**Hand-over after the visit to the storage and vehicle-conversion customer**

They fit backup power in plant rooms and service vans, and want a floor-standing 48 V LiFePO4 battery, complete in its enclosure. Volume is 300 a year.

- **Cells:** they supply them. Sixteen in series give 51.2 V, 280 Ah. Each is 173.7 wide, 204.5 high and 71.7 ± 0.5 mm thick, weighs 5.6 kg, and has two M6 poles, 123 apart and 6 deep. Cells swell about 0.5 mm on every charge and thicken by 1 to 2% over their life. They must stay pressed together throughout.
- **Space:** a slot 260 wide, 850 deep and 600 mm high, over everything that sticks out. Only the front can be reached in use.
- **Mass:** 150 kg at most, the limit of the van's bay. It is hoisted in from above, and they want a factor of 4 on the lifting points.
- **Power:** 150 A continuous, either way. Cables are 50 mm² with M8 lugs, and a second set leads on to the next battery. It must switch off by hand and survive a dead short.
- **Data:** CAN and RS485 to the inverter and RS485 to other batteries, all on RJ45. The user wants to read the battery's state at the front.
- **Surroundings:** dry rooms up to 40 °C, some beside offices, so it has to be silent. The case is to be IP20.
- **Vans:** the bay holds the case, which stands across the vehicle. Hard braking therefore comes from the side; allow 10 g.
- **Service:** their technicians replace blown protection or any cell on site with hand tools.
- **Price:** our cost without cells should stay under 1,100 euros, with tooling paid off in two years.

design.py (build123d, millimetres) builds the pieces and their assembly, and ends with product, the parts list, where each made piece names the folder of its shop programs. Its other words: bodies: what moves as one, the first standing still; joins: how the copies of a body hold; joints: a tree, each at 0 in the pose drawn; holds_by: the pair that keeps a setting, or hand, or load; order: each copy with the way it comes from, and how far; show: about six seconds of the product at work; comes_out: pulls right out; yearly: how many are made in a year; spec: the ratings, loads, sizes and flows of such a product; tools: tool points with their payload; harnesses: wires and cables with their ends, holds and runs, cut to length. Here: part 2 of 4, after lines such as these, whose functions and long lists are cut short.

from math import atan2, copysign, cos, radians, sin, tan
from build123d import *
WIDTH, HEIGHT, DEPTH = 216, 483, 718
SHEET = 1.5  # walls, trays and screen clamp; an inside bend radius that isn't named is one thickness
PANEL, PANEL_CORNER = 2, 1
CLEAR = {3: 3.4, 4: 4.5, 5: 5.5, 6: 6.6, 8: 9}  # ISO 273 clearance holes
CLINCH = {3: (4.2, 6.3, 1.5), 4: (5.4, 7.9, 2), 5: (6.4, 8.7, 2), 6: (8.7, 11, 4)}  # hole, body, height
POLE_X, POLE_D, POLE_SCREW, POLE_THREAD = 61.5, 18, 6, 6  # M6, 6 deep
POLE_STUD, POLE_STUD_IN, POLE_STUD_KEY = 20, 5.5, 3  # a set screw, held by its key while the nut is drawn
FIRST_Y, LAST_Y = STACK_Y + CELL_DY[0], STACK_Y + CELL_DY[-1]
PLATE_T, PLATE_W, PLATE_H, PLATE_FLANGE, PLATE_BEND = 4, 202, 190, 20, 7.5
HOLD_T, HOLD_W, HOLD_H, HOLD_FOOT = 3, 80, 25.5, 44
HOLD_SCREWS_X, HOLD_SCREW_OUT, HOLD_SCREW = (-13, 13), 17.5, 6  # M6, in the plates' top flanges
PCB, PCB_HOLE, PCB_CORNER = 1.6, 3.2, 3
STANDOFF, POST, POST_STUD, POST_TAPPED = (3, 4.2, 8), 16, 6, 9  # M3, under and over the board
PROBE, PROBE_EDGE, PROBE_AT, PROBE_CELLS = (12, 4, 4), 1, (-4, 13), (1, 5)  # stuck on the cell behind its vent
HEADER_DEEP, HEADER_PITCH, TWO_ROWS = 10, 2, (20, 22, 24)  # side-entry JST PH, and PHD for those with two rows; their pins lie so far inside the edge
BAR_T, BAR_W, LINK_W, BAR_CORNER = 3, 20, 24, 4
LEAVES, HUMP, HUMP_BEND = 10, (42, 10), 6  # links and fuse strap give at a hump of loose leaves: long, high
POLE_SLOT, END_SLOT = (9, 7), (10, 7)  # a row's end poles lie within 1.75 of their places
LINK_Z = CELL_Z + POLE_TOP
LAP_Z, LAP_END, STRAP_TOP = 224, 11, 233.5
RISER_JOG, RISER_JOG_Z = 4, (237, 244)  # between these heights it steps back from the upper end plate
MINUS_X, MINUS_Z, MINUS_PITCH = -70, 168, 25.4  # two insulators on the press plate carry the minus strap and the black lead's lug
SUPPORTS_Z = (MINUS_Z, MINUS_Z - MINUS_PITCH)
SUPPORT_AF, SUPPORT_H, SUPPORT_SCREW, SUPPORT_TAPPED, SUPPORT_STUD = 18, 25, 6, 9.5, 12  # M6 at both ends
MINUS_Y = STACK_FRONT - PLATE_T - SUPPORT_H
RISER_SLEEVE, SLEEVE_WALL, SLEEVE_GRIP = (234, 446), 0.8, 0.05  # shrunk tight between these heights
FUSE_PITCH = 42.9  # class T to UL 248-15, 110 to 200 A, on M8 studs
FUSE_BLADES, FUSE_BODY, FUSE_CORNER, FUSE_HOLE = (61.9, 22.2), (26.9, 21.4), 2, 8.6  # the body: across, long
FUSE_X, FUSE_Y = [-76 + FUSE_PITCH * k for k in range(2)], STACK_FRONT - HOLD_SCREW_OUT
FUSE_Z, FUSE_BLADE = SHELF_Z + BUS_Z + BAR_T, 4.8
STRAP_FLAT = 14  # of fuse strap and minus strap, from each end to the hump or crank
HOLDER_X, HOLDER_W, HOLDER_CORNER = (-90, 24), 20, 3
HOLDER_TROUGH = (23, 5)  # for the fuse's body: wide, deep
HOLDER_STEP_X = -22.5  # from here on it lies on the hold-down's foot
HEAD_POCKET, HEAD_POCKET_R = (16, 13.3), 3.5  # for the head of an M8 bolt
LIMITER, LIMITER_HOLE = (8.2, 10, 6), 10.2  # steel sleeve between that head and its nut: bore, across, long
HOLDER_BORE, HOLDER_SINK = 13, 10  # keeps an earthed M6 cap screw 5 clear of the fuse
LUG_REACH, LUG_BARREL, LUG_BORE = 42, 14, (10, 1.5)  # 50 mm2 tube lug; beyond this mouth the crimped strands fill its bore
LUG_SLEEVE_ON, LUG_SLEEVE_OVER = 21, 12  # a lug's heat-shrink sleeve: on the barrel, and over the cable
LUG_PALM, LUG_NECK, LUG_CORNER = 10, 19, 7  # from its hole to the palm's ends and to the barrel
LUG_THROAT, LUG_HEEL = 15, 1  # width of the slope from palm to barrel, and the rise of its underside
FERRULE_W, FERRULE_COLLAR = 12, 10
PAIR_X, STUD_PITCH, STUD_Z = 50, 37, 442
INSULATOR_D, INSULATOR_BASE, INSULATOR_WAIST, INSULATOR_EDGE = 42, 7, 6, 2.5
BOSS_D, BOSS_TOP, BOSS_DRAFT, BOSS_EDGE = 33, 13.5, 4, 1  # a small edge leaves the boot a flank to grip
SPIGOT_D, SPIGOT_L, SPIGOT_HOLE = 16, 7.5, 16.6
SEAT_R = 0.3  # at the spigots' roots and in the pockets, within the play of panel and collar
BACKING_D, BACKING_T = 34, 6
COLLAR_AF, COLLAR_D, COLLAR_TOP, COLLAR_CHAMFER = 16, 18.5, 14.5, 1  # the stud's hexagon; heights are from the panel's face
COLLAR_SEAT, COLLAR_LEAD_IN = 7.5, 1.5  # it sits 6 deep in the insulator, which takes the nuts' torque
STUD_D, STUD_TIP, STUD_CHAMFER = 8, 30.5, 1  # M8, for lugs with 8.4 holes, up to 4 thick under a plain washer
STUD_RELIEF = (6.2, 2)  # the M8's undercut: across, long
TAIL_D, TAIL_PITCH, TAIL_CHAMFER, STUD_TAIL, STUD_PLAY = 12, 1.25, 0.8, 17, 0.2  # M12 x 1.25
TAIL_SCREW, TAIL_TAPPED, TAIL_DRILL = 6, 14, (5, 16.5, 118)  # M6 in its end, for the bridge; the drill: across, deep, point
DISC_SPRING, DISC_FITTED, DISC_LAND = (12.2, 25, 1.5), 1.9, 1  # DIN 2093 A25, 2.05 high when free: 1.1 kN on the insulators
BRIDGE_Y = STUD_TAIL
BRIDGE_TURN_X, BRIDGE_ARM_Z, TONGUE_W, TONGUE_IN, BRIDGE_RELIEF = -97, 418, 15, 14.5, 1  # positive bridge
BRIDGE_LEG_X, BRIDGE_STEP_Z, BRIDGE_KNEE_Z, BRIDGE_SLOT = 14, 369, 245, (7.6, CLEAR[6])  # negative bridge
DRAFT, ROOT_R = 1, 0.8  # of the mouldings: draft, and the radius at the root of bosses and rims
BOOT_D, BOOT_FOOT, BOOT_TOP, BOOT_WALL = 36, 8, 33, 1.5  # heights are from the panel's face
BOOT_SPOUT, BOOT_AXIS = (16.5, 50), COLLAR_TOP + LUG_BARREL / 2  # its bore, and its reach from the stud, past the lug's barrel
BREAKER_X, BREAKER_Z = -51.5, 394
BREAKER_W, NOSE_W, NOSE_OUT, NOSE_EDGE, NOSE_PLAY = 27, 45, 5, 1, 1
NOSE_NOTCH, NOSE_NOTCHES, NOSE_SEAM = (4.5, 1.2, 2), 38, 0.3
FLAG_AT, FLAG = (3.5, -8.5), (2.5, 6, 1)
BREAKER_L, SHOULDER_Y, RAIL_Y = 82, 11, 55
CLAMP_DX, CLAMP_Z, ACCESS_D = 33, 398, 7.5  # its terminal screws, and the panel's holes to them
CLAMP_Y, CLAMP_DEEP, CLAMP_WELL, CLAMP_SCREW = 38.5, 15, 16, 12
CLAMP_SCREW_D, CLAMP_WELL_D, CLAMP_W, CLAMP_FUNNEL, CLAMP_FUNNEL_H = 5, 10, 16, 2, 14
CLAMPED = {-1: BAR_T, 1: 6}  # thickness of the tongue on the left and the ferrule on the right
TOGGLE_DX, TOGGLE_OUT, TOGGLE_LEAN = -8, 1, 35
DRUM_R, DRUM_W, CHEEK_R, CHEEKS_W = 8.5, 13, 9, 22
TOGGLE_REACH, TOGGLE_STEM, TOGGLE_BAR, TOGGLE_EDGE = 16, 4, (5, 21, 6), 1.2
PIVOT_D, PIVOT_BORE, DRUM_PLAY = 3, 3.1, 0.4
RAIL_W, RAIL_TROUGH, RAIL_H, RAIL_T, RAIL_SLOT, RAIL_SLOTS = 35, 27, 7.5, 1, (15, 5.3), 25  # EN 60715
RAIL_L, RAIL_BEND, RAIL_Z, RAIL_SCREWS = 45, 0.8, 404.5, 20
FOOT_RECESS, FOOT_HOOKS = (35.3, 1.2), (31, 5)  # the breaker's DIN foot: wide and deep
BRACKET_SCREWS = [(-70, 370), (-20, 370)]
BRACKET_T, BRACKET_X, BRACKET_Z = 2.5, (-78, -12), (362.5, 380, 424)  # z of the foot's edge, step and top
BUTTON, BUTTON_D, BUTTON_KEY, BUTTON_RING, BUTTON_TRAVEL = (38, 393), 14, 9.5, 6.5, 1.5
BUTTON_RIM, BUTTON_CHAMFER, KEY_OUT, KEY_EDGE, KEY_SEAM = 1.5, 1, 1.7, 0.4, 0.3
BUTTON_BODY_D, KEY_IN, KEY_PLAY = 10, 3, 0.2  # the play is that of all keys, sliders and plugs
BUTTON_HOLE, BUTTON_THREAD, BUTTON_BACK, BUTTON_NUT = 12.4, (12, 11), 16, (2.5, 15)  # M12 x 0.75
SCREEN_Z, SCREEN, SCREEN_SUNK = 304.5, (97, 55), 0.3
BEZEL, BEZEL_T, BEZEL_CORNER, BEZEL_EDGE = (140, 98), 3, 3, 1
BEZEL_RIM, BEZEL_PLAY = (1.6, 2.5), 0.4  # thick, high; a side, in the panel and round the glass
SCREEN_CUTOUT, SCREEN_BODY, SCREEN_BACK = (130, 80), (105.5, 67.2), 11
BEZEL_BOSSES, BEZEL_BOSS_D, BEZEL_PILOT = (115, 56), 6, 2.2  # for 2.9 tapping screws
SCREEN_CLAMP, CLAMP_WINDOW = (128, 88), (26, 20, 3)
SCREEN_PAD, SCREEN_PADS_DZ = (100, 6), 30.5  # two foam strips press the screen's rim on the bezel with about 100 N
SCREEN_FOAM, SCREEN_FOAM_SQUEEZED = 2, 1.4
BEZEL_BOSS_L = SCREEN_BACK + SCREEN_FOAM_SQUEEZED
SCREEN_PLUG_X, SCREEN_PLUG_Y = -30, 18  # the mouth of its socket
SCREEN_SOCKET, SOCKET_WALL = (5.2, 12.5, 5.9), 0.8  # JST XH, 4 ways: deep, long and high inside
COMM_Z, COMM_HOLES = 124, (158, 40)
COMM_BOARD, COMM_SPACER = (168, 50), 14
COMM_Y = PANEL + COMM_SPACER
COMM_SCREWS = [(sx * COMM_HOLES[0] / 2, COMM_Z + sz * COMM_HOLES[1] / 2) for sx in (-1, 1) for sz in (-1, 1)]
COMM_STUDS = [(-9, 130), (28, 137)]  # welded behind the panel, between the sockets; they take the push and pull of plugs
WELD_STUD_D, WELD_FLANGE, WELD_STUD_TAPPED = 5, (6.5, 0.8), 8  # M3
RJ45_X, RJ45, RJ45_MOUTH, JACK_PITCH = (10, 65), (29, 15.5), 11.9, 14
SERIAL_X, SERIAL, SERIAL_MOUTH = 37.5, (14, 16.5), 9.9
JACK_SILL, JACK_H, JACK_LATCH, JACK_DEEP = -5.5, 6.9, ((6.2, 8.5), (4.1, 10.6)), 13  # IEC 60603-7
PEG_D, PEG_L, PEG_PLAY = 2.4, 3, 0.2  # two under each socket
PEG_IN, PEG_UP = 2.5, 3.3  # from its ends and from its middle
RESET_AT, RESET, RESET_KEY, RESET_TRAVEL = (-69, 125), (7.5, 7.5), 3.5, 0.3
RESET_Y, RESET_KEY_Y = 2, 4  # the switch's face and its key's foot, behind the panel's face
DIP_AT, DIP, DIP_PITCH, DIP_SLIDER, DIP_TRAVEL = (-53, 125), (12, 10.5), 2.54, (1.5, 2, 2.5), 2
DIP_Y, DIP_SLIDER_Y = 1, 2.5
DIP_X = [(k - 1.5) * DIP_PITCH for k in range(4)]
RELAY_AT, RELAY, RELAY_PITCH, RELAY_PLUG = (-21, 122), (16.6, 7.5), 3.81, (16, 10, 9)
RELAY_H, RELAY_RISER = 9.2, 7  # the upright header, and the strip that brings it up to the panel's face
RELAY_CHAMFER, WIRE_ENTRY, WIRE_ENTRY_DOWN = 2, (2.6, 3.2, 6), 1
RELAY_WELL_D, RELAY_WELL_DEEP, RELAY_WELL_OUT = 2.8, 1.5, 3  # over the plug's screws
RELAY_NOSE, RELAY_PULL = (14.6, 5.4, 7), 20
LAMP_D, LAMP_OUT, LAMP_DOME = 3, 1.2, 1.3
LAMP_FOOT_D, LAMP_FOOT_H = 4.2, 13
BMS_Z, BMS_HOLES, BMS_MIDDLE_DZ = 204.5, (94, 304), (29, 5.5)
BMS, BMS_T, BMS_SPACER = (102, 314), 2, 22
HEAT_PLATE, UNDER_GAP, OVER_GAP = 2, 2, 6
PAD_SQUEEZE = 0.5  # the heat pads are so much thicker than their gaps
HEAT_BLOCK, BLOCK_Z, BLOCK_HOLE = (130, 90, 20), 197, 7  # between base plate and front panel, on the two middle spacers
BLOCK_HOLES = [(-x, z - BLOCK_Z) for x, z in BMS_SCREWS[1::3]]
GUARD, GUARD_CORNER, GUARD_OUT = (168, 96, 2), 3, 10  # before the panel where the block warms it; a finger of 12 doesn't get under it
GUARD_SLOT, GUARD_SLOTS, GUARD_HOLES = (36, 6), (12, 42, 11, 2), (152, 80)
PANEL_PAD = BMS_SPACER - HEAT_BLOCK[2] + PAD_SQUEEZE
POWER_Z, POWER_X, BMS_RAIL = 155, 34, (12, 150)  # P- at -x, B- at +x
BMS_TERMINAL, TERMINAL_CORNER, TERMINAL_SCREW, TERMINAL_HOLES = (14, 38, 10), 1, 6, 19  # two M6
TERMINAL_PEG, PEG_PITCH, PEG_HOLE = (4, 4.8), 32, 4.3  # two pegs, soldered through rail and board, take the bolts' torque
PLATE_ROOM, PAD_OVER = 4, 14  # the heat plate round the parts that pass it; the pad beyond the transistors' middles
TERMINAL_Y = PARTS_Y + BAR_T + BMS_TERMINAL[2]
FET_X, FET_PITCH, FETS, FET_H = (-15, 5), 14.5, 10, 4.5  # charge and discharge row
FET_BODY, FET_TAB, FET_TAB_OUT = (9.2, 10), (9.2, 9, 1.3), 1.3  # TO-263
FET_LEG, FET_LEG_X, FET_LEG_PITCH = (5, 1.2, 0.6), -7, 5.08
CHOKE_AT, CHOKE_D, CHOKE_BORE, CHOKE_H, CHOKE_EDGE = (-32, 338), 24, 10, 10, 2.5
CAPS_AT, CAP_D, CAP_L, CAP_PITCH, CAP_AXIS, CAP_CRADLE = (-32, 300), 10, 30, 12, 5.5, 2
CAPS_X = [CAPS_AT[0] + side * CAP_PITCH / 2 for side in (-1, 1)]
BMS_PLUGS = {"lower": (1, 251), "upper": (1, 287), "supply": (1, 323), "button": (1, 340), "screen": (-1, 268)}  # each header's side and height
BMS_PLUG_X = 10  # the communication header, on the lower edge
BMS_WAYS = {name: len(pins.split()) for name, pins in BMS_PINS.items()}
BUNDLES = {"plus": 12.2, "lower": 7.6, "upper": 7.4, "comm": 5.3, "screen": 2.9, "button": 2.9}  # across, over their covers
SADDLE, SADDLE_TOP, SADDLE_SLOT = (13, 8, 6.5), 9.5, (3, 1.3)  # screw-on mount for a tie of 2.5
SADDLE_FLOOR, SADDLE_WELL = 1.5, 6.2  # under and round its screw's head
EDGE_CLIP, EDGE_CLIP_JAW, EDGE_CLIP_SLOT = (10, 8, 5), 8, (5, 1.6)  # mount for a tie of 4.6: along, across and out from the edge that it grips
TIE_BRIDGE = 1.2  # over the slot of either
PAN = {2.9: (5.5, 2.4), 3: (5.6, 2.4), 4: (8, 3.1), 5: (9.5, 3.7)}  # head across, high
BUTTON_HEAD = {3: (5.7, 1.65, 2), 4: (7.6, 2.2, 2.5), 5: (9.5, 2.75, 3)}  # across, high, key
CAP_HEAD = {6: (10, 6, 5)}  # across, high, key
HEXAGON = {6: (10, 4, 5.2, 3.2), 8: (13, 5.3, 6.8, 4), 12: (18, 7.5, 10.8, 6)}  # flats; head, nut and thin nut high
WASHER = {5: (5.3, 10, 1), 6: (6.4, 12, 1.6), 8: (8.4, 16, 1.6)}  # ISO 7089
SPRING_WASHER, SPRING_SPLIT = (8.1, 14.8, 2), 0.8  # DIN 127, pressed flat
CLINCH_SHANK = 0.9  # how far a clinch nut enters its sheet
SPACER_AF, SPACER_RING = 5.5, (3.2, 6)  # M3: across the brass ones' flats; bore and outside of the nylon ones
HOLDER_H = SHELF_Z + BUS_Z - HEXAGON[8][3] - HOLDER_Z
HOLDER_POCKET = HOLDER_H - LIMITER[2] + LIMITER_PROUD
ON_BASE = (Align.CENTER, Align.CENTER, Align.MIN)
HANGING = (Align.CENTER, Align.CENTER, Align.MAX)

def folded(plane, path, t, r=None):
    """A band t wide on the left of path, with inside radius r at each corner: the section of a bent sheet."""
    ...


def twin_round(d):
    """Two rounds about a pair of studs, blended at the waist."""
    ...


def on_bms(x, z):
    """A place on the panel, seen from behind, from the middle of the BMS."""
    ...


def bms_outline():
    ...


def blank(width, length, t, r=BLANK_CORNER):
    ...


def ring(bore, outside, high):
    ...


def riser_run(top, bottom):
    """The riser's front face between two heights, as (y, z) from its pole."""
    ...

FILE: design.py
def make_riser_sleeve():
    """As shrunk on. Origin: the riser's."""
    middle = [(0, y + BAR_T / 2, z) for y, z in riser_run(*RISER_SLEEVE[::-1])]
    drop = BAR_T / 2 * tan(atan2(RISER_JOG, RISER_JOG_Z[1] - RISER_JOG_Z[0]) / 2)
    with BuildPart() as part:
        with BuildLine():
            FilletPolyline(middle[0], *[(x, y, z - drop) for x, y, z in middle[1:3]], middle[3], radius=HUMP_BEND + BAR_T / 2)
        with BuildSketch(Plane(middle[0])):
            RectangleRounded(BAR_W + 2 * SLEEVE_WALL, BAR_T + 2 * SLEEVE_WALL, SLEEVE_WALL)
            Rectangle(BAR_W - SLEEVE_GRIP, BAR_T - SLEEVE_GRIP, mode=Mode.SUBTRACT)
        sweep()
    return part.part


def make_minus_strap():
    """From the pack's negative pole (the origin) forward, aside from the BMS, and down onto its two supports."""
    span, aside = FIRST_Y - MINUS_Y, MINUS_X + POLE_X
    stations = (-span - BAR_T, STRAP_FLAT - span, -STRAP_FLAT, LAP_END)
    end = SUPPORTS_Z[-1] - LAP_END - LINK_Z
    with BuildPart() as part:
        extrude(folded(Plane.YZ, [(-span, end), (-span, 0), (LAP_END, 0)], BAR_T), span, both=True)
        with BuildSketch():
            add(folded(Plane.XY, [(x + BAR_W / 2, y) for x, y in zip((aside, aside, 0, 0), stations)], BAR_W, BAR_CORNER))
            SlotOverall(*END_SLOT, rotation=90, mode=Mode.SUBTRACT)
        extrude(amount=-end, both=True, mode=Mode.INTERSECT)
        with BuildSketch(Plane.XZ.offset(span)):
            with Locations([(aside, z - LINK_Z) for z in SUPPORTS_Z]):
                SlotOverall(*BRIDGE_SLOT, rotation=90)
        extrude(amount=BAR_T, mode=Mode.SUBTRACT)
    return part.part


def make_strap_support():
    """Busbar stand-off insulator. The joint on it bears on a brass insert, not on the plastic."""
    with BuildPart() as part:
        add(hexagon(SUPPORT_AF, SUPPORT_H))
        with Locations((0, 0, 0), (0, 0, SUPPORT_H)):
            Hole(SUPPORT_SCREW / 2, SUPPORT_TAPPED)
    return part.part


def make_fuse_strap():
    """From the pack's positive pole (the origin) forward, over its hump and aside to the fuse."""
    span, aside = FIRST_Y - FUSE_Y, FUSE_X[0] + POLE_X
    stations = (-span - LAP_END, STRAP_FLAT - span, -STRAP_FLAT, LAP_END)
    with BuildPart() as part:
        extrude(folded(Plane.YZ, [(stations[0], BAR_T), (stations[1], BAR_T), (-span / 2, HUMP[1]), (stations[2], 0), (stations[3], 0)], BAR_T, HUMP_BEND), span, both=True)
        with BuildSketch():
            add(folded(Plane.XY, [(x + BAR_W / 2, y) for x, y in zip((aside, aside, 0, 0), stations)], BAR_W, BAR_CORNER))
            SlotOverall(*END_SLOT, rotation=90, mode=Mode.SUBTRACT)
            with Locations((aside, -span)):
                Circle(CLEAR[8] / 2, mode=Mode.SUBTRACT)
        extrude(amount=HUMP[1] + 2 * BAR_T, mode=Mode.INTERSECT)
    return part.part


def make_fuse_holder():
    """Holder for a class T fuse. Its pockets keep the stud bolts from turning, and their heads off the press plate.
    The fuse is clamped between two nuts, so no laminate lies in the joint."""
    with BuildPart() as part:
        with BuildSketch():
            with Locations((sum(HOLDER_X) / 2, 0)):
                RectangleRounded(HOLDER_X[1] - HOLDER_X[0], HOLDER_W, HOLDER_CORNER)
        extrude(amount=HOLDER_H)
        with BuildSketch():
            with Locations([(x, 0) for x in FUSE_X]):
                RectangleRounded(*HEAD_POCKET, HEAD_POCKET_R)
        extrude(amount=HOLDER_POCKET, mode=Mode.SUBTRACT)
        with Locations([(x, 0) for x in FUSE_X]):
            Hole(LIMITER_HOLE / 2)
        with Locations([(x, 0, HOLDER_H) for x in HOLD_SCREWS_X]):
            CounterBoreHole(CLEAR[6] / 2, HOLDER_BORE / 2, HOLDER_SINK)
        with Locations((sum(FUSE_X) / 2, 0, HOLDER_H)):
            Box(HOLDER_TROUGH[0], HOLDER_W, HOLDER_TROUGH[1], align=HANGING, mode=Mode.SUBTRACT)
        with Locations((HOLDER_STEP_X, 0)):
            Box(HOLDER_X[1] - HOLDER_STEP_X, HOLDER_W, HOLD_T, align=(Align.MIN, Align.CENTER, Align.MIN), mode=Mode.SUBTRACT)
    return part.part


def make_fuse():
    """Class T, sand-filled: the cells can drive 6 kA into a short."""
    with BuildPart() as part:
        with BuildSketch():
            RectangleRounded(*FUSE_BLADES, FUSE_CORNER)
            with GridLocations(FUSE_PITCH, 0, 2, 1):
                Circle(FUSE_HOLE / 2, mode=Mode.SUBTRACT)
        extrude(amount=FUSE_BLADE)
        with Locations((0, 0, FUSE_BLADE / 2)):
            Cylinder(FUSE_BODY[0] / 2, FUSE_BODY[1], rotation=(0, 90, 0))
    return part.part


def make_lug(stud, second_hole=0):
    """50 mm2 tube lug, crimped. Origin: under the hole next to the barrel, which points to +x."""
    with BuildPart() as part:
        with BuildSketch() as palm:
            with Locations((-second_hole / 2, 0)):
                Rectangle(second_hole + 2 * LUG_PALM, BAR_W)
            fillet(palm.vertices().group_by(Axis.X)[0], LUG_CORNER)
            with Locations((0, 0), (-second_hole, 0)):
                Circle(WASHER[stud][0] / 2, mode=Mode.SUBTRACT)
        extrude(amount=BAR_T)
        with BuildSketch(Plane.XZ):
            Polygon((LUG_PALM, 0), (LUG_NECK, LUG_HEEL), (LUG_NECK, LUG_BARREL - BAR_T), (LUG_PALM, BAR_T), align=None)
        extrude(amount=LUG_THROAT / 2, both=True)
        with BuildSketch(Plane.YZ.offset(LUG_REACH)):
            with Locations((0, LUG_BARREL / 2)):
                Circle(LUG_BARREL / 2)
        extrude(amount=LUG_NECK - LUG_REACH)
        with Locations(Plane.YZ.offset(LUG_REACH)), Locations((0, LUG_BARREL / 2)):
            Hole(LUG_BORE[0] / 2, LUG_BORE[1])
    return part.part


def make_lug_sleeve():
    """As shrunk on: it covers the barrel, and keeps the cable from bending at the crimp. Origin: the barrel's mouth; the cable leaves toward +z."""
    barrel, cable = (LUG_BARREL - SLEEVE_GRIP) / 2, BUNDLES["plus"] / 2
    inside = [(barrel, -LUG_SLEEVE_ON), (barrel, 0), (cable, 2 * SLEEVE_WALL), (cable, LUG_SLEEVE_OVER)]
    with BuildPart() as part:
        with BuildSketch(Plane.XZ):
            Polygon(*[(r + SLEEVE_WALL, z) for r, z in inside], *reversed(inside), align=None)
        revolve(axis=Axis.Z)
    return part.part


def make_ferrule():
    """50 mm2 wire-end ferrule, crimped flat. Origin: under its collar, which points to +z."""
    with BuildPart() as part:
        Box(CLAMPED[1], FERRULE_W, CLAMP_DEEP, align=HANGING)
        Cylinder(LUG_BARREL / 2, FERRULE_COLLAR, align=ON_BASE)
    return part.part


def make_thermistor():
    with BuildPart() as part:
        Box(*PROBE, align=ON_BASE)
        fillet(part.edges().filter_by(Axis.X).group_by(Axis.Z)[-1], PROBE_EDGE)
    return part.part


def header_length(ways):
    return (ways // 2 + 1 if ways in TWO_ROWS else ways + 1) * HEADER_PITCH


def make_tie_saddle():
    """The bundle lies on it along y, and the tie passes over its screw's head."""
    long, wide, high = SADDLE
    with BuildPart() as part:
        with BuildSketch(Plane.XZ):
            Polygon((-long / 2, 0), (long / 2, 0), (SADDLE_TOP / 2, high), (-SADDLE_TOP / 2, high), align=None)
        extrude(amount=wide / 2, both=True)
        with Locations((0, 0, high)):
            CounterBoreHole(PCB_HOLE / 2, SADDLE_WELL / 2, high - SADDLE_FLOOR)
        with Locations((0, 0, high - TIE_BRIDGE)):
            Box(long, *SADDLE_SLOT, align=HANGING, mode=Mode.SUBTRACT)
    return part.part


def make_edge_clip():
    """Pushed onto a flange, it holds a bundle that passes along y off the cut edge. Origin: middle of that edge."""
    long, wide, out = EDGE_CLIP
    with BuildPart() as part:
        with Locations((0, 0, out)):
            Box(long, wide, out + EDGE_CLIP_JAW, align=HANGING)
        fillet(part.edges().filter_by(Axis.X).group_by(Axis.Z)[-1], TIE_BRIDGE)
        Box(long, PLATE_T, EDGE_CLIP_JAW, align=HANGING, mode=Mode.SUBTRACT)
        chamfer(part.edges(Select.LAST).filter_by(Axis.X).group_by(Axis.Z)[0], TIE_BRIDGE)
        with Locations((0, 0, out - TIE_BRIDGE)):
            Box(long, *EDGE_CLIP_SLOT, align=HANGING, mode=Mode.SUBTRACT)
    return part.part


# ======== Power terminals

def insulator_hollows():
    """Round one stud: the pocket that keeps it from turning, and its bore.."""
    slope, bore, long = tan(radians(DRAFT)), TAIL_D / 2 + STUD_PLAY, COLLAR_SEAT + SPIGOT_L
    with BuildPart() as hollows:
        with BuildSketch(Plane.XY.offset(BOSS_TOP)):
            RegularPolygon(COLLAR_AF / 2 + STUD_PLAY, 6, major_radius=False)
        extrude(amount=COLLAR_SEAT - BOSS_TOP, taper=DRAFT)
        fillet(hollows.edges() - hollows.edges().group_by(Axis.Z)[-1], SEAT_R)
        with Locations((0, 0, COLLAR_SEAT)):
            Cone(bore + long * slope, bore, long, align=HANGING)
    return hollows.part


def make_terminal_insulator():
    """A solid thermoset, which doesn't creep under the stud's nut. Origin: on the panel's face, between the studs.
    Its spigots pass the panel into the backing insulator."""
    boss = BOSS_TOP - INSULATOR_BASE
    with BuildPart() as part:
        extrude(twin_round(INSULATOR_D), INSULATOR_BASE, taper=DRAFT)
        fillet(part.edges().group_by(Axis.Z)[-1], INSULATOR_EDGE)
        with Locations((0, 0, INSULATOR_BASE)), GridLocations(STUD_PITCH, 0, 2, 1):
            Cone(BOSS_D / 2, BOSS_D / 2 - boss * tan(radians(BOSS_DRAFT)), boss, align=ON_BASE)
        fillet(part.edges().group_by(Axis.Z)[-1], BOSS_EDGE)
        fillet(part.faces().filter_by(Plane.XY).sort_by(Axis.Z)[1].inner_wires().edges(), ROOT_R)
        hollows = insulator_hollows()
        with GridLocations(STUD_PITCH, 0, 2, 1):
            Cone(SPIGOT_D / 2 - SPIGOT_L * tan(radians(DRAFT)), SPIGOT_D / 2, SPIGOT_L, align=HANGING)
        fillet(part.faces().filter_by(Plane.XY).filter_by_position(Axis.Z, 0, 0)[0].inner_wires().edges(), SEAT_R)
        with GridLocations(STUD_PITCH, 0, 2, 1):
            add(hollows, mode=Mode.SUBTRACT)
    return part.part


def make_backing_insulator():
    with BuildPart() as part:
        with BuildSketch():
            SlotCenterToCenter(STUD_PITCH, BACKING_D)
            with GridLocations(STUD_PITCH, 0, 2, 1):
                Circle(SPIGOT_HOLE / 2, mode=Mode.SUBTRACT)
        extrude(amount=BACKING_T)
    return part.part


def make_terminal_stud():
    """Outside, the lug lies on its collar; inside, the bridge is bolted on its end face. The nut on its tail only holds it in the panel.
    Origin: in the panel's face."""
    drill, deep, point = TAIL_DRILL
    neck, relief = STUD_RELIEF
    steps = ((TAIL_D, -STUD_TAIL, COLLAR_SEAT), (COLLAR_D, COLLAR_SEAT, COLLAR_TOP), (neck, COLLAR_TOP, COLLAR_TOP + relief), (STUD_D, COLLAR_TOP + relief, STUD_TIP))
    chamfers = ((TAIL_D, -STUD_TAIL, TAIL_CHAMFER), (COLLAR_D, COLLAR_SEAT, COLLAR_LEAD_IN), (COLLAR_D, COLLAR_TOP, COLLAR_CHAMFER), (STUD_D, STUD_TIP, STUD_CHAMFER))
    with BuildPart() as part:
        with BuildSketch(Plane.XZ) as section:
            Polygon((0, -STUD_TAIL), *[(d / 2, z) for d, *ends in steps for z in ends], (0, STUD_TIP), align=None)
            for d, z, size in chamfers:
                chamfer(section.vertices().sort_by_distance((d / 2, z))[0], size)
        revolve()
        with BuildSketch():
            RegularPolygon(COLLAR_AF / 2, 6, major_radius=False)
        extrude(amount=STUD_TIP, both=True, mode=Mode.INTERSECT)
        with Locations((0, 0, -STUD_TAIL)):
            Hole(TAIL_SCREW / 2, TAIL_TAPPED)
            Hole(drill / 2, deep)
        with Locations((0, 0, deep - STUD_TAIL)):
            Cone(drill / 2, 0, drill / 2 / tan(radians(point / 2)), align=ON_BASE, mode=Mode.SUBTRACT)
    return part.part


def make_stud_boot():
    """As stretched over a boss. Origin: the stud's. The spout, toward +y, stays closed until it is cut open for a cable."""
    low, high = [(BOSS_D - SLEEVE_GRIP) / 2 - (z - INSULATOR_BASE) * tan(radians(BOSS_DRAFT)) for z in (BOOT_FOOT, BOSS_TOP)]
    bore, reach = BOOT_SPOUT
    with BuildPart() as part:
        with Locations((0, 0, BOOT_FOOT)):
            Cylinder(BOOT_D / 2, BOOT_TOP - BOOT_FOOT, align=ON_BASE)
        with BuildSketch(Plane.XZ):
            with Locations((0, BOOT_AXIS)):
                Circle(bore / 2 + BOOT_WALL)
        extrude(amount=-reach)
        with Locations((0, 0, BOOT_FOOT)):
            Cone(low, high, BOSS_TOP - BOOT_FOOT, align=ON_BASE, mode=Mode.SUBTRACT)
        with Locations((0, 0, BOSS_TOP)):
            Cylinder(high, BOOT_TOP - BOOT_WALL - BOSS_TOP, align=ON_BASE, mode=Mode.SUBTRACT)
        with BuildSketch(Plane.XZ):
            with Locations((0, BOOT_AXIS)):
                Circle(bore / 2)
        extrude(amount=BOOT_WALL - reach, mode=Mode.SUBTRACT)
    return part.part


def make_disc_spring():
    """As fitted."""
    inner, outer, t = DISC_SPRING[0] / 2, DISC_SPRING[1] / 2, DISC_SPRING[2]
    with BuildPart() as part:
        with BuildSketch(Plane.XZ):
            Polygon((inner, DISC_FITTED - t), (outer - DISC_LAND, 0), (outer, 0), (outer, t), (inner + DISC_LAND, DISC_FITTED), (inner, DISC_FITTED), align=None)
        revolve()
    return part.part


def make_positive_bridge():
    """Joins the positive studs, and turns round the breaker's left end into its terminal. Origin: between the studs."""
    turn, back = BRIDGE_TURN_X + PAIR_X, CLAMP_Y + BAR_T / 2 - BRIDGE_Y
    tip = BREAKER_X - BREAKER_L / 2 + TONGUE_IN + PAIR_X
    arm, low, zone = BRIDGE_ARM_Z - STUD_Z, CLAMP_Z - TONGUE_W / 2 - STUD_Z, 2 * BAR_T
    over, under = low + TONGUE_W + BRIDGE_RELIEF, arm - BRIDGE_RELIEF
    with BuildPart() as part:
        with BuildSketch(Plane.XZ):
            RectangleRounded(STUD_PITCH + LINK_W, LINK_W, BAR_T)
        extrude(amount=-BAR_T)
        extrude(folded(Plane.XY.offset(arm), [(turn, back / 2), (turn, 0), (0, 0)], BAR_T), TONGUE_W, dir=(0, 0, 1))
        extrude(folded(Plane.XY.offset(low), [(tip, back), (turn, back), (turn, back / 2)], BAR_T), TONGUE_W, dir=(0, 0, 1))
        with BuildSketch(Plane.YZ.offset(turn)):
            Polygon((0, low), (back - zone, low), (back - zone, over), (back, over + zone), (back, arm + TONGUE_W), (zone, arm + TONGUE_W), (zone, under), (0, under - zone), align=None)
        extrude(amount=BAR_T)
        with Locations(Plane.XZ), GridLocations(STUD_PITCH, 0, 2, 1):
            Hole(CLEAR[TAIL_SCREW] / 2, BAR_T)
    return part.part


def make_negative_bridge():
    """Joins the negative studs, steps back over the BMS and runs down to its P- terminal. Origin: between the studs."""
    leg, foot, back = BRIDGE_LEG_X - PAIR_X, -POWER_X - PAIR_X, TERMINAL_Y - BRIDGE_Y
    step, knee, terminal = BRIDGE_STEP_Z - STUD_Z, BRIDGE_KNEE_Z - STUD_Z, POWER_Z - STUD_Z
    end, right = terminal - BMS_TERMINAL[1] / 2, (STUD_PITCH + LINK_W) / 2
    with BuildPart() as part:
        extrude(folded(Plane.YZ, [(0, LINK_W), (0, step), (back, step), (back, end)], BAR_T), WIDTH / 2, both=True)
        with BuildSketch(Plane.XZ):
            add(folded(Plane.XY, [(leg - BAR_W / 2, 0), (leg - BAR_W / 2, knee), (foot - BAR_W / 2, knee - leg + foot), (foot - BAR_W / 2, end)], BAR_W, BAR_CORNER))
            with Locations((right, 0)):
                RectangleRounded(right - leg + BAR_W / 2, LINK_W, BAR_CORNER, align=(Align.MAX, Align.CENTER))
            with GridLocations(STUD_PITCH, 0, 2, 1):
                Circle(CLEAR[TAIL_SCREW] / 2, mode=Mode.SUBTRACT)
            with Locations((foot, terminal)), GridLocations(0, TERMINAL_HOLES, 1, 2):
                SlotOverall(*BRIDGE_SLOT, rotation=90, mode=Mode.SUBTRACT)
        extrude(amount=2 * back, both=True, mode=Mode.INTERSECT)
    return part.part

# ======== Breaker

def make_breaker():
    """Origin: middle of the nose, in the panel's face; z points out. Its clamps are drawn shut on bridge and ferrule."""
    with BuildPart() as part:
        with Locations((0, 0, NOSE_OUT)):
            Box(NOSE_W, BREAKER_W, NOSE_OUT + SHOULDER_Y, align=HANGING)
        fillet(part.edges().filter_by(Axis.Y).group_by(Axis.Z)[-1], NOSE_EDGE)
        with Locations((0, 0, -SHOULDER_Y)):
            Box(BREAKER_L, BREAKER_W, RAIL_Y + FOOT_HOOKS[1] - SHOULDER_Y, align=HANGING)
        with Locations((0, 0, -RAIL_Y)):
            for wide, deep in (FOOT_RECESS, FOOT_HOOKS):
                Box(wide, BREAKER_W, deep, align=HANGING, mode=Mode.SUBTRACT)
        with Locations(Location((TOGGLE_DX, 0, TOGGLE_OUT), (90, 0, 0))):  # cheeks, and the toggle's seat between them
            Cylinder(CHEEK_R, CHEEKS_W)
            Cylinder(CHEEK_R, DRUM_W + DRUM_PLAY, mode=Mode.SUBTRACT)
            Cylinder(PIVOT_D / 2, CHEEKS_W)
        with Locations((*FLAG_AT, NOSE_OUT)):
            Box(*FLAG, align=HANGING, mode=Mode.SUBTRACT)  # window of the position flag
        with Locations((0, (BREAKER_W - NOSE_NOTCH[1]) / 2, NOSE_OUT / 2)), GridLocations(NOSE_NOTCHES, 0, 2, 1):
            Box(*NOSE_NOTCH, mode=Mode.SUBTRACT)  # seats for an auxiliary contact's hooks
        with Locations((TOGGLE_DX, 0, NOSE_OUT)):
            Box(NOSE_W, NOSE_SEAM, NOSE_SEAM, align=(Align.MAX, Align.CENTER, Align.MAX), mode=Mode.SUBTRACT)  # between its shells
        with Locations((0, CLAMP_Z - BREAKER_Z, -SHOULDER_Y)), GridLocations(2 * CLAMP_DX, 0, 2, 1):
            CounterBoreHole(CLAMP_SCREW_D / 2, CLAMP_WELL_D / 2, CLAMP_WELL, CLAMP_Y - SHOULDER_Y)
        for side, gap in CLAMPED.items():
            with Locations((side * BREAKER_L / 2, CLAMP_Z - BREAKER_Z, -CLAMP_Y)):
                Box(2 * CLAMP_FUNNEL, CLAMP_W, CLAMP_FUNNEL_H, mode=Mode.SUBTRACT)
                Box(2 * CLAMP_DEEP, CLAMP_W, gap, mode=Mode.SUBTRACT)
    return part.part


def make_breaker_toggle():
    """Origin: on its pivot, along y; the lever points to +z."""
    with BuildPart() as part:
        with Locations((0, 0, TOGGLE_REACH)):
            Box(*TOGGLE_BAR, align=HANGING)
        fillet(part.edges(), TOGGLE_EDGE)
        Box(TOGGLE_STEM, DRUM_W, TOGGLE_REACH - TOGGLE_BAR[2] / 2, align=ON_BASE)
        Cylinder(DRUM_R, DRUM_W, rotation=(90, 0, 0))
        Cylinder(PIVOT_BORE / 2, DRUM_W, rotation=(90, 0, 0), mode=Mode.SUBTRACT)
    return part.part


def make_din_rail():
    """EN 60715 top hat 35 x 7.5 along y. Origin: middle of its back."""
    with BuildPart() as part:
        edge, side, lip = RAIL_W / 2, RAIL_TROUGH / 2, RAIL_H - RAIL_T
        extrude(folded(Plane.XZ, [(-edge, lip), (-side, lip), (-side, 0), (side, 0), (side, lip), (edge, lip)], RAIL_T, RAIL_BEND), RAIL_L / 2, both=True)
        with BuildSketch():
            with GridLocations(0, RAIL_SLOTS, 1, 2):
                SlotOverall(*RAIL_SLOT, rotation=90)
        extrude(amount=RAIL_T, mode=Mode.SUBTRACT)
    return part.part


def make_breaker_bracket():
    """A Z from the panel, under the breaker, to the rail's back. Origin: on the panel, under the breaker's middle."""
    foot, step, top = (z - BRACKET_Z[1] for z in BRACKET_Z)
    back = RAIL_Y + RAIL_H - PANEL
    with BuildPart() as part:
        extrude(folded(Plane.YZ.offset(BRACKET_X[0] - BREAKER_X), [(back, top), (back, step), (0, step), (0, foot)], BRACKET_T), BRACKET_X[1] - BRACKET_X[0])
        with BuildSketch(Plane.XZ):
            with Locations([(x - BREAKER_X, z - BRACKET_Z[1]) for x, z in BRACKET_SCREWS]):
                Circle(CLINCH[3][0] / 2)
            with Locations((0, RAIL_Z - BRACKET_Z[1])), GridLocations(0, RAIL_SCREWS, 1, 2):
                Circle(CLINCH[4][0] / 2)
        extrude(amount=-back - BRACKET_T, mode=Mode.SUBTRACT)
    return part.part


# ======== Button and screen. Origins lie in the panel's face, and z points out.

def make_power_button():
    with BuildPart() as part:
        Cylinder(BUTTON_D / 2, BUTTON_RIM, align=ON_BASE)
        chamfer(part.edges().sort_by(Axis.Z)[-1], BUTTON_CHAMFER)
        Cylinder(BUTTON_THREAD[0] / 2, BUTTON_THREAD[1], align=HANGING)
        Cylinder(BUTTON_BODY_D / 2, BUTTON_BACK, align=HANGING)
        Hole((BUTTON_KEY + KEY_PLAY) / 2, KEY_IN + BUTTON_TRAVEL)
    return part.part


def make_power_key():
    with BuildPart() as part:
        with Locations((0, 0, -KEY_IN)):
            Cylinder(BUTTON_KEY / 2, KEY_IN + KEY_OUT, align=ON_BASE)
        fillet(part.edges().sort_by(Axis.Z)[-1], KEY_EDGE)
        with BuildSketch(part.faces().sort_by(Axis.Z)[-1]):  # seam between the cap and its ring lamp
            Circle(BUTTON_RING / 2)
            Circle(BUTTON_RING / 2 - KEY_SEAM, mode=Mode.SUBTRACT)
        extrude(amount=-KEY_SEAM, mode=Mode.SUBTRACT)
    return part.part


def make_bezel():
    slope = tan(radians(DRAFT))
    with BuildPart() as part:
        with BuildSketch():
            RectangleRounded(*BEZEL, BEZEL_CORNER)
        extrude(amount=BEZEL_T, taper=DRAFT)
        fillet(part.edges().group_by(Axis.Z)[-1], BEZEL_EDGE)
        with BuildSketch():  # rim that locates it in the panel
            RectangleRounded(*(side - 2 * BEZEL_PLAY for side in SCREEN_CUTOUT), BEZEL_CORNER)
            offset(amount=-BEZEL_RIM[0], mode=Mode.SUBTRACT)
        extrude(amount=-BEZEL_RIM[1], taper=DRAFT)
        with GridLocations(*BEZEL_BOSSES, 2, 2):
            Cone(BEZEL_BOSS_D / 2, BEZEL_BOSS_D / 2 + BEZEL_BOSS_L * slope, BEZEL_BOSS_L, align=HANGING)
        inside_rim, outside_rim = part.faces().filter_by(Plane.XY).filter_by_position(Axis.Z, 0, 0).sort_by_distance((0, 0, 0))
        fillet(outside_rim.inner_wires().edges(), BEZEL_PLAY)
        fillet(inside_rim.edges(), ROOT_R)
        with BuildSketch(Plane.XY.offset(BEZEL_T)):
            RectangleRounded(*(side + 2 * BEZEL_PLAY for side in SCREEN), ROOT_R)
        extrude(amount=-BEZEL_T, taper=DRAFT, mode=Mode.SUBTRACT)
        with GridLocations(*BEZEL_BOSSES, 2, 2):
            Cone(BEZEL_PILOT / 2 + BEZEL_BOSS_L * slope / 2, BEZEL_PILOT / 2, BEZEL_BOSS_L, align=HANGING, mode=Mode.SUBTRACT)
        fillet(part.edges(Select.LAST).group_by(Axis.Z)[-1], ROOT_R)
    return part.part


def make_screen():
    with BuildPart() as part:
        Box(*SCREEN, BEZEL_T - SCREEN_SUNK, align=ON_BASE)
        Box(*SCREEN_BODY, SCREEN_BACK, align=HANGING)
        with Locations((SCREEN_PLUG_X, 0, -SCREEN_BACK)):
            Box(HEADER_DEEP, SCREEN_SOCKET[1] + 2 * SOCKET_WALL, SCREEN_PLUG_Y - SCREEN_BACK + SCREEN_SOCKET[2] / 2 + SOCKET_WALL, align=(Align.MIN, Align.CENTER, Align.MAX))
        with Locations((SCREEN_PLUG_X, 0, -SCREEN_PLUG_Y)):
            Box(*SCREEN_SOCKET, align=(Align.MIN, Align.CENTER, Align.CENTER), mode=Mode.SUBTRACT)
    return part.part


def make_screen_pad():
    return blank(*SCREEN_PAD, SCREEN_FOAM)


def make_screen_clamp():
    """A channel over the screen's back, whose legs bear on the panel. Origin: middle of the back, outside.."""
    half, leg = SCREEN_CLAMP[1] / 2, BEZEL_BOSS_L + SHEET - PANEL
    with BuildPart() as part:
        extrude(folded(Plane.YZ, [(-half, leg), (-half, 0), (half, 0), (half, leg)], SHEET), SCREEN_CLAMP[0] / 2, both=True)
        with BuildSketch():
            with GridLocations(*BEZEL_BOSSES, 2, 2):
                Circle(CLEAR[3] / 2)
            with Locations((SCREEN_PLUG_X + HEADER_DEEP / 2, 0)):
                RectangleRounded(*CLAMP_WINDOW)
        extrude(amount=SHEET, mode=Mode.SUBTRACT)
    return part.part


# ======== Communication board. Its parts stand on z = 0 and end in the panel's face.

def pegs(size):
    return [(side * (size[0] / 2 - PEG_IN), PEG_UP) for side in (-1, 1)]


def make_comm_board():
    with BuildPart() as part:
        with BuildSketch():
            RectangleRounded(*COMM_BOARD, PCB_CORNER)
            with Locations([(x, z - COMM_Z) for x, z in COMM_SCREWS + COMM_STUDS]):
                Circle(PCB_HOLE / 2, mode=Mode.SUBTRACT)
            for x, size in (*((x, RJ45) for x in RJ45_X), (SERIAL_X, SERIAL)):
                with Locations((x, 0)), Locations(pegs(size)):
                    Circle(PEG_D / 2, mode=Mode.SUBTRACT)
        extrude(amount=PCB)
    return part.part


def make_socket(size, ports, mouth):
    """Upright modular jack to IEC 60603-7, latch up."""
    with BuildPart() as part:
        Box(*size, COMM_Y, align=ON_BASE)
        with Locations(pegs(size)):
            Cylinder((PEG_D - PEG_PLAY) / 2, PEG_L, align=HANGING)
        with BuildSketch(Plane.XY.offset(COMM_Y)):
            with Locations((0, JACK_SILL)), GridLocations(JACK_PITCH, 0, ports, 1):
                for wide, high in ((mouth, JACK_H), *JACK_LATCH):
                    Rectangle(wide, high, align=(Align.CENTER, Align.MIN))
        extrude(amount=-JACK_DEEP, mode=Mode.SUBTRACT)
    return part.part


def make_reset_switch():
    with BuildPart() as part:
        Box(*RESET, COMM_Y - RESET_Y, align=ON_BASE)
        with Locations((0, 0, COMM_Y - RESET_Y)):
            Hole((RESET_KEY + KEY_PLAY) / 2, RESET_KEY_Y - RESET_Y + RESET_TRAVEL)
    return part.part


def make_reset_key():
    with BuildPart() as part:
        Cylinder(RESET_KEY / 2, RESET_KEY, align=ON_BASE)
    return part.part


def make_address_switch():
    with BuildPart() as part:
        Box(*DIP, COMM_Y - DIP_Y, align=ON_BASE)
        with Locations([(x, 0, COMM_Y - DIP_Y) for x in DIP_X]):
            Box(DIP_SLIDER[0] + KEY_PLAY, DIP_SLIDER[1] + DIP_TRAVEL, DIP_SLIDER_Y - DIP_Y, align=HANGING, mode=Mode.SUBTRACT)
    return part.part


def make_address_slider():
    with BuildPart() as part:
        Box(*DIP_SLIDER, align=ON_BASE)
    return part.part


def make_relay_riser():
    with BuildPart() as part:
        Box(*RELAY, RELAY_RISER, align=ON_BASE)
    return part.part


def make_relay_header():
    with BuildPart() as part:
        Box(*RELAY, RELAY_H, align=ON_BASE)
        with Locations((0, 0, RELAY_H)):
            Box(RELAY_NOSE[0] + KEY_PLAY, RELAY_NOSE[1] + KEY_PLAY, RELAY_NOSE[2], align=HANGING, mode=Mode.SUBTRACT)
    return part.part


def make_relay_plug():
    """Four-pole screw plug. Origin: on the header's mouth."""
    with BuildPart() as part:
        Box(*RELAY_PLUG, align=ON_BASE)
        chamfer(part.edges().filter_by(Axis.X).group_by(Axis.Z)[-1].sort_by(Axis.Y)[-1], RELAY_CHAMFER)
        Box(*RELAY_NOSE, align=HANGING)
        with Locations((0, -WIRE_ENTRY_DOWN, RELAY_PLUG[2])), GridLocations(RELAY_PITCH, 0, 4, 1):
            Box(*WIRE_ENTRY, align=HANGING, mode=Mode.SUBTRACT)
        with Locations(Plane.XZ.offset(-RELAY_PLUG[1] / 2)), Locations((0, RELAY_WELL_OUT)), GridLocations(RELAY_PITCH, 0, 4, 1):
            Hole(RELAY_WELL_D / 2, RELAY_WELL_DEEP)
    return part.part


def make_lamp():
    """3 mm LED on its spacer."""
    with BuildPart() as part:
        Cylinder(LAMP_D / 2, COMM_Y + LAMP_OUT, align=ON_BASE)
        fillet(part.edges().sort_by(Axis.Z)[-1], LAMP_DOME)
        Cylinder(LAMP_FOOT_D / 2, LAMP_FOOT_H, align=ON_BASE)
    return part.part


# ======== BMS, seen from behind

def make_bms_board():
    with BuildPart() as part:
        extrude(bms_outline(), BMS_T)
        with Locations([on_bms(side * POWER_X, POWER_Z) for side in (-1, 1)]), GridLocations(0, PEG_PITCH, 1, 2):
            Hole(PEG_HOLE / 2)
    return part.part


def make_bms_base_plate():
    """Cut back at the headers, for their pins and for the fingers on their plugs."""
    deep = 2 * (HEADER_DEEP + PLATE_ROOM)
    with BuildPart() as part:
        extrude(bms_outline(), HEAT_PLATE)
        with BuildSketch():
            for edge in (-1, 1):
                ends = [z + end * (header_length(BMS_WAYS[name]) / 2 + PLATE_ROOM) for name, (side, z) in BMS_PLUGS.items() if side == edge for end in (-1, 1)]
                with Locations(on_bms(edge * BMS[0] / 2, min(ends))):
                    RectangleRounded(deep, max(ends) - min(ends), PCB_CORNER, align=(Align.CENTER, Align.MIN))
            with Locations(on_bms(BMS_PLUG_X, BMS_Z - BMS[1] / 2)):
                RectangleRounded(header_length(BMS_WAYS["comm"]) + 2 * PLATE_ROOM, deep, PCB_CORNER)
        extrude(amount=HEAT_PLATE, mode=Mode.SUBTRACT)
    return part.part


def block_outline():
    with BuildSketch() as outline:
        Rectangle(*HEAT_BLOCK[:2])
        with Locations(BLOCK_HOLES):
            Circle(BLOCK_HOLE / 2, mode=Mode.SUBTRACT)
    return outline.sketch


def make_heat_block():
    """Leads the transistors' heat from the base plate, on which it lies in paste, into the front panel."""
    with BuildPart() as part:
        extrude(block_outline(), HEAT_BLOCK[2])
    return part.part


def make_panel_pad():
    with BuildPart() as part:
        extrude(block_outline(), PANEL_PAD)
    return part.part


def make_panel_guard():
    """Keeps fingers off the front panel where the heat block warms it; air rises behind it and through its slots."""
    with BuildPart() as part:
        add(blank(*GUARD, GUARD_CORNER))
        with BuildSketch():
            with GridLocations(*GUARD_SLOTS):
                SlotOverall(*GUARD_SLOT, rotation=90)
            with GridLocations(*GUARD_HOLES, 2, 2):
                Circle(CLEAR[3] / 2)
        extrude(amount=GUARD[2], mode=Mode.SUBTRACT)
    return part.part


def make_bms_heat_plate():
    with BuildPart() as part:
        add(make_bms_base_plate())
        with BuildSketch():
            with Locations([on_bms(side * BMS[0] / 2, POWER_Z) for side in (-1, 1)]):
                RectangleRounded(BMS[0] - 2 * POWER_X + BMS_TERMINAL[0] + 2 * PLATE_ROOM, BMS_TERMINAL[1] + 2 * PLATE_ROOM, PCB_CORNER)
            with Locations(on_bms(*CHOKE_AT)):
                Circle(CHOKE_D / 2 + PLATE_ROOM / 2)
            with Locations(on_bms(*CAPS_AT)):
                RectangleRounded(CAPS_X[1] - CAPS_X[0] + CAP_D + PLATE_ROOM, CAP_L + 2 * PLATE_ROOM, PCB_CORNER)
        extrude(amount=HEAT_PLATE, mode=Mode.SUBTRACT)
    return part.part


def make_board_pad():
    return blank(2 * POWER_X + BMS_RAIL[0], BMS_RAIL[1], UNDER_GAP + PAD_SQUEEZE)


def make_transistor_pad():
    return blank(FET_X[1] - FET_X[0] + PAD_OVER, BMS_RAIL[1], OVER_GAP - FET_H + PAD_SQUEEZE)


def make_bms_rail():
    with BuildPart() as part:
        add(blank(*BMS_RAIL, BAR_T))
        with GridLocations(0, PEG_PITCH, 1, 2):
            Hole(PEG_HOLE / 2)
    return part.part


def make_bms_terminal():
    with BuildPart() as part:
        with BuildSketch():
            RectangleRounded(*BMS_TERMINAL[:2], TERMINAL_CORNER)
        extrude(amount=BMS_TERMINAL[2])
        with GridLocations(0, TERMINAL_HOLES, 1, 2):
            Hole(TERMINAL_SCREW / 2)
        with GridLocations(0, PEG_PITCH, 1, 2):
            Cylinder(TERMINAL_PEG[0] / 2, TERMINAL_PEG[1], align=HANGING)
    return part.part


def make_transistor():
    """TO-263, tab toward +x."""
    with BuildPart() as part:
        Box(*FET_BODY, FET_H, align=ON_BASE)
        with Locations((FET_TAB_OUT, 0)):
            Box(*FET_TAB, align=ON_BASE)
        with Locations((FET_LEG_X, 0)), GridLocations(0, FET_LEG_PITCH, 1, 2):
            Box(*FET_LEG, align=ON_BASE)
    return part.part


def make_balance_choke():
    with BuildPart() as part:
        add(ring(CHOKE_BORE, CHOKE_D, CHOKE_H))
        fillet(part.edges().filter_by(GeomType.CIRCLE), CHOKE_EDGE)
    return part.part


def make_balance_capacitor():
    """Lying along y, on its cradle."""
    with BuildPart() as part:
        Box(CAP_D / 2, CAP_L, CAP_CRADLE, align=ON_BASE)
        with Locations((0, 0, CAP_AXIS)):
            Cylinder(CAP_D / 2, CAP_L, rotation=(90, 0, 0))
    return part.part


# ======== Standard fasteners

def make_pan_screw(d, length):
    across, high = PAN[d]
    with BuildPart() as part:
        Cylinder(across / 2, high, align=ON_BASE)
        fillet(part.edges().sort_by(Axis.Z)[-1], 0.55 * high)
        Cylinder(d / 2, length, align=HANGING)
        with BuildSketch(Plane.XY.offset(high)):
            Rectangle(d, d / 5)
            Rectangle(d / 5, d)
        extrude(amount=-high / 2, mode=Mode.SUBTRACT)
    return part.part


def make_button_screw(d, length):
    across, high, key = BUTTON_HEAD[d]
    with BuildPart() as part:
        with BuildSketch(Plane.XZ):
            with BuildLine():
                side = Polyline((0.22 * across, high), (0, high), (0, -length), (d / 2, -length), (d / 2, 0), (across / 2, 0), (across / 2, 0.15 * high))
                RadiusArc(side @ 0, side @ 1, across / 2)
            make_face()
        revolve()
        with BuildSketch(Plane.XY.offset(high)):
            RegularPolygon(key / 2, 6, major_radius=False)
        extrude(amount=-0.6 * high, mode=Mode.SUBTRACT)
    return part.part


def make_cap_screw(d, length):
    across, high, key = CAP_HEAD[d]
    with BuildPart() as part:
        Cylinder(across / 2, high, align=ON_BASE)
        Cylinder(d / 2, length, align=HANGING)
        with BuildSketch(Plane.XY.offset(high)):
            RegularPolygon(key / 2, 6, major_radius=False)
        extrude(amount=-0.55 * high, mode=Mode.SUBTRACT)
    return part.part


def hexagon(flats, high):
    with BuildPart() as part:
        Cylinder(0.58 * flats, high, align=ON_BASE)
        chamfer(part.edges().filter_by(GeomType.CIRCLE), 0.07 * flats)
        with BuildSketch():
            RegularPolygon(flats / 2, 6, major_radius=False)
        extrude(amount=high, mode=Mode.INTERSECT)
    return part.part


def make_bolt(d, length):
    with BuildPart() as part:
        add(hexagon(*HEXAGON[d][:2]))
        Cylinder(d / 2, length, align=HANGING)
    return part.part


def make_nut(d, high=None, flats=None):
    with BuildPart() as part:
        add(hexagon(flats or HEXAGON[d][0], high or HEXAGON[d][2]))
        Hole(d / 2)
    return part.part


def make_spring_washer():
    with BuildPart() as part:
        add(ring(*SPRING_WASHER))
        with Locations((0, 0, SPRING_WASHER[2] / 2)):
            Box(SPRING_SPLIT, SPRING_WASHER[1], 2 * SPRING_WASHER[2], rotation=(0, 25, 0), align=(Align.CENTER, Align.MIN, Align.CENTER), mode=Mode.SUBTRACT)
    return part.part


def make_clinch_nut(d):
    shank, body, high = CLINCH[d]
    with BuildPart() as part:
        Cylinder(body / 2, high, align=ON_BASE)
        Cylinder(shank / 2, CLINCH_SHANK, align=HANGING)
        Hole(d / 2)
    return part.part


def make_pole_stud():
    with BuildPart() as part:
        Cylinder(POLE_SCREW / 2, POLE_STUD, align=HANGING)
        with BuildSketch():
            RegularPolygon(POLE_STUD_KEY / 2, 6, major_radius=False)
        extrude(amount=-POLE_STUD_KEY, mode=Mode.SUBTRACT)
    return part.part


def make_post():
    """Hexagon spacer, tapped on top, with a stud under it."""
    with BuildPart() as part:
        add(hexagon(SPACER_AF, POST))
        Cylinder(STANDOFF[0] / 2, POST_STUD, align=HANGING)
        with Locations((0, 0, POST)):
            Hole(STANDOFF[0] / 2, POST_TAPPED)
    return part.part


def make_weld_stud():
    with BuildPart() as part:
        Cylinder(WELD_FLANGE[0] / 2, WELD_FLANGE[1], align=ON_BASE)
        Cylinder(WELD_STUD_D / 2, COMM_SPACER, align=ON_BASE)
        with Locations((0, 0, COMM_SPACER)):
            Hole(STANDOFF[0] / 2, WELD_STUD_TAPPED)
    return part.part


def make_rod(d, length, align):
    with BuildPart() as part:
        Cylinder(d / 2, length, align=align)
    return part.part


# ======== Where each copy stands

UP, DOWN, FRONT, BACK, RIGHT, LEFT = (0, 0, 0), (180, 0, 0), (90, 0, 0), (90, 180, 0), (90, 90, 0), (90, -90, 0)  # where a piece's z points
OUTWARD = {-1: LEFT, 1: RIGHT}
WALLS = {"left": -1, "right": 1}
ENDS = {"front": (-1, FRONT, BACK), "rear": (1, BACK, FRONT)}  # side, outward, inward
PLACES = {}


def at(x, y, z, facing=UP, turn=0):
    return Location((x, y, z), facing) * Rot(0, 0, turn)


def place(piece, station, *spots):
    """Copies of a piece, with the station of the assembly at which they are fitted."""
    PLACES.setdefault(piece, []).extend((station, spot) for spot in spots)
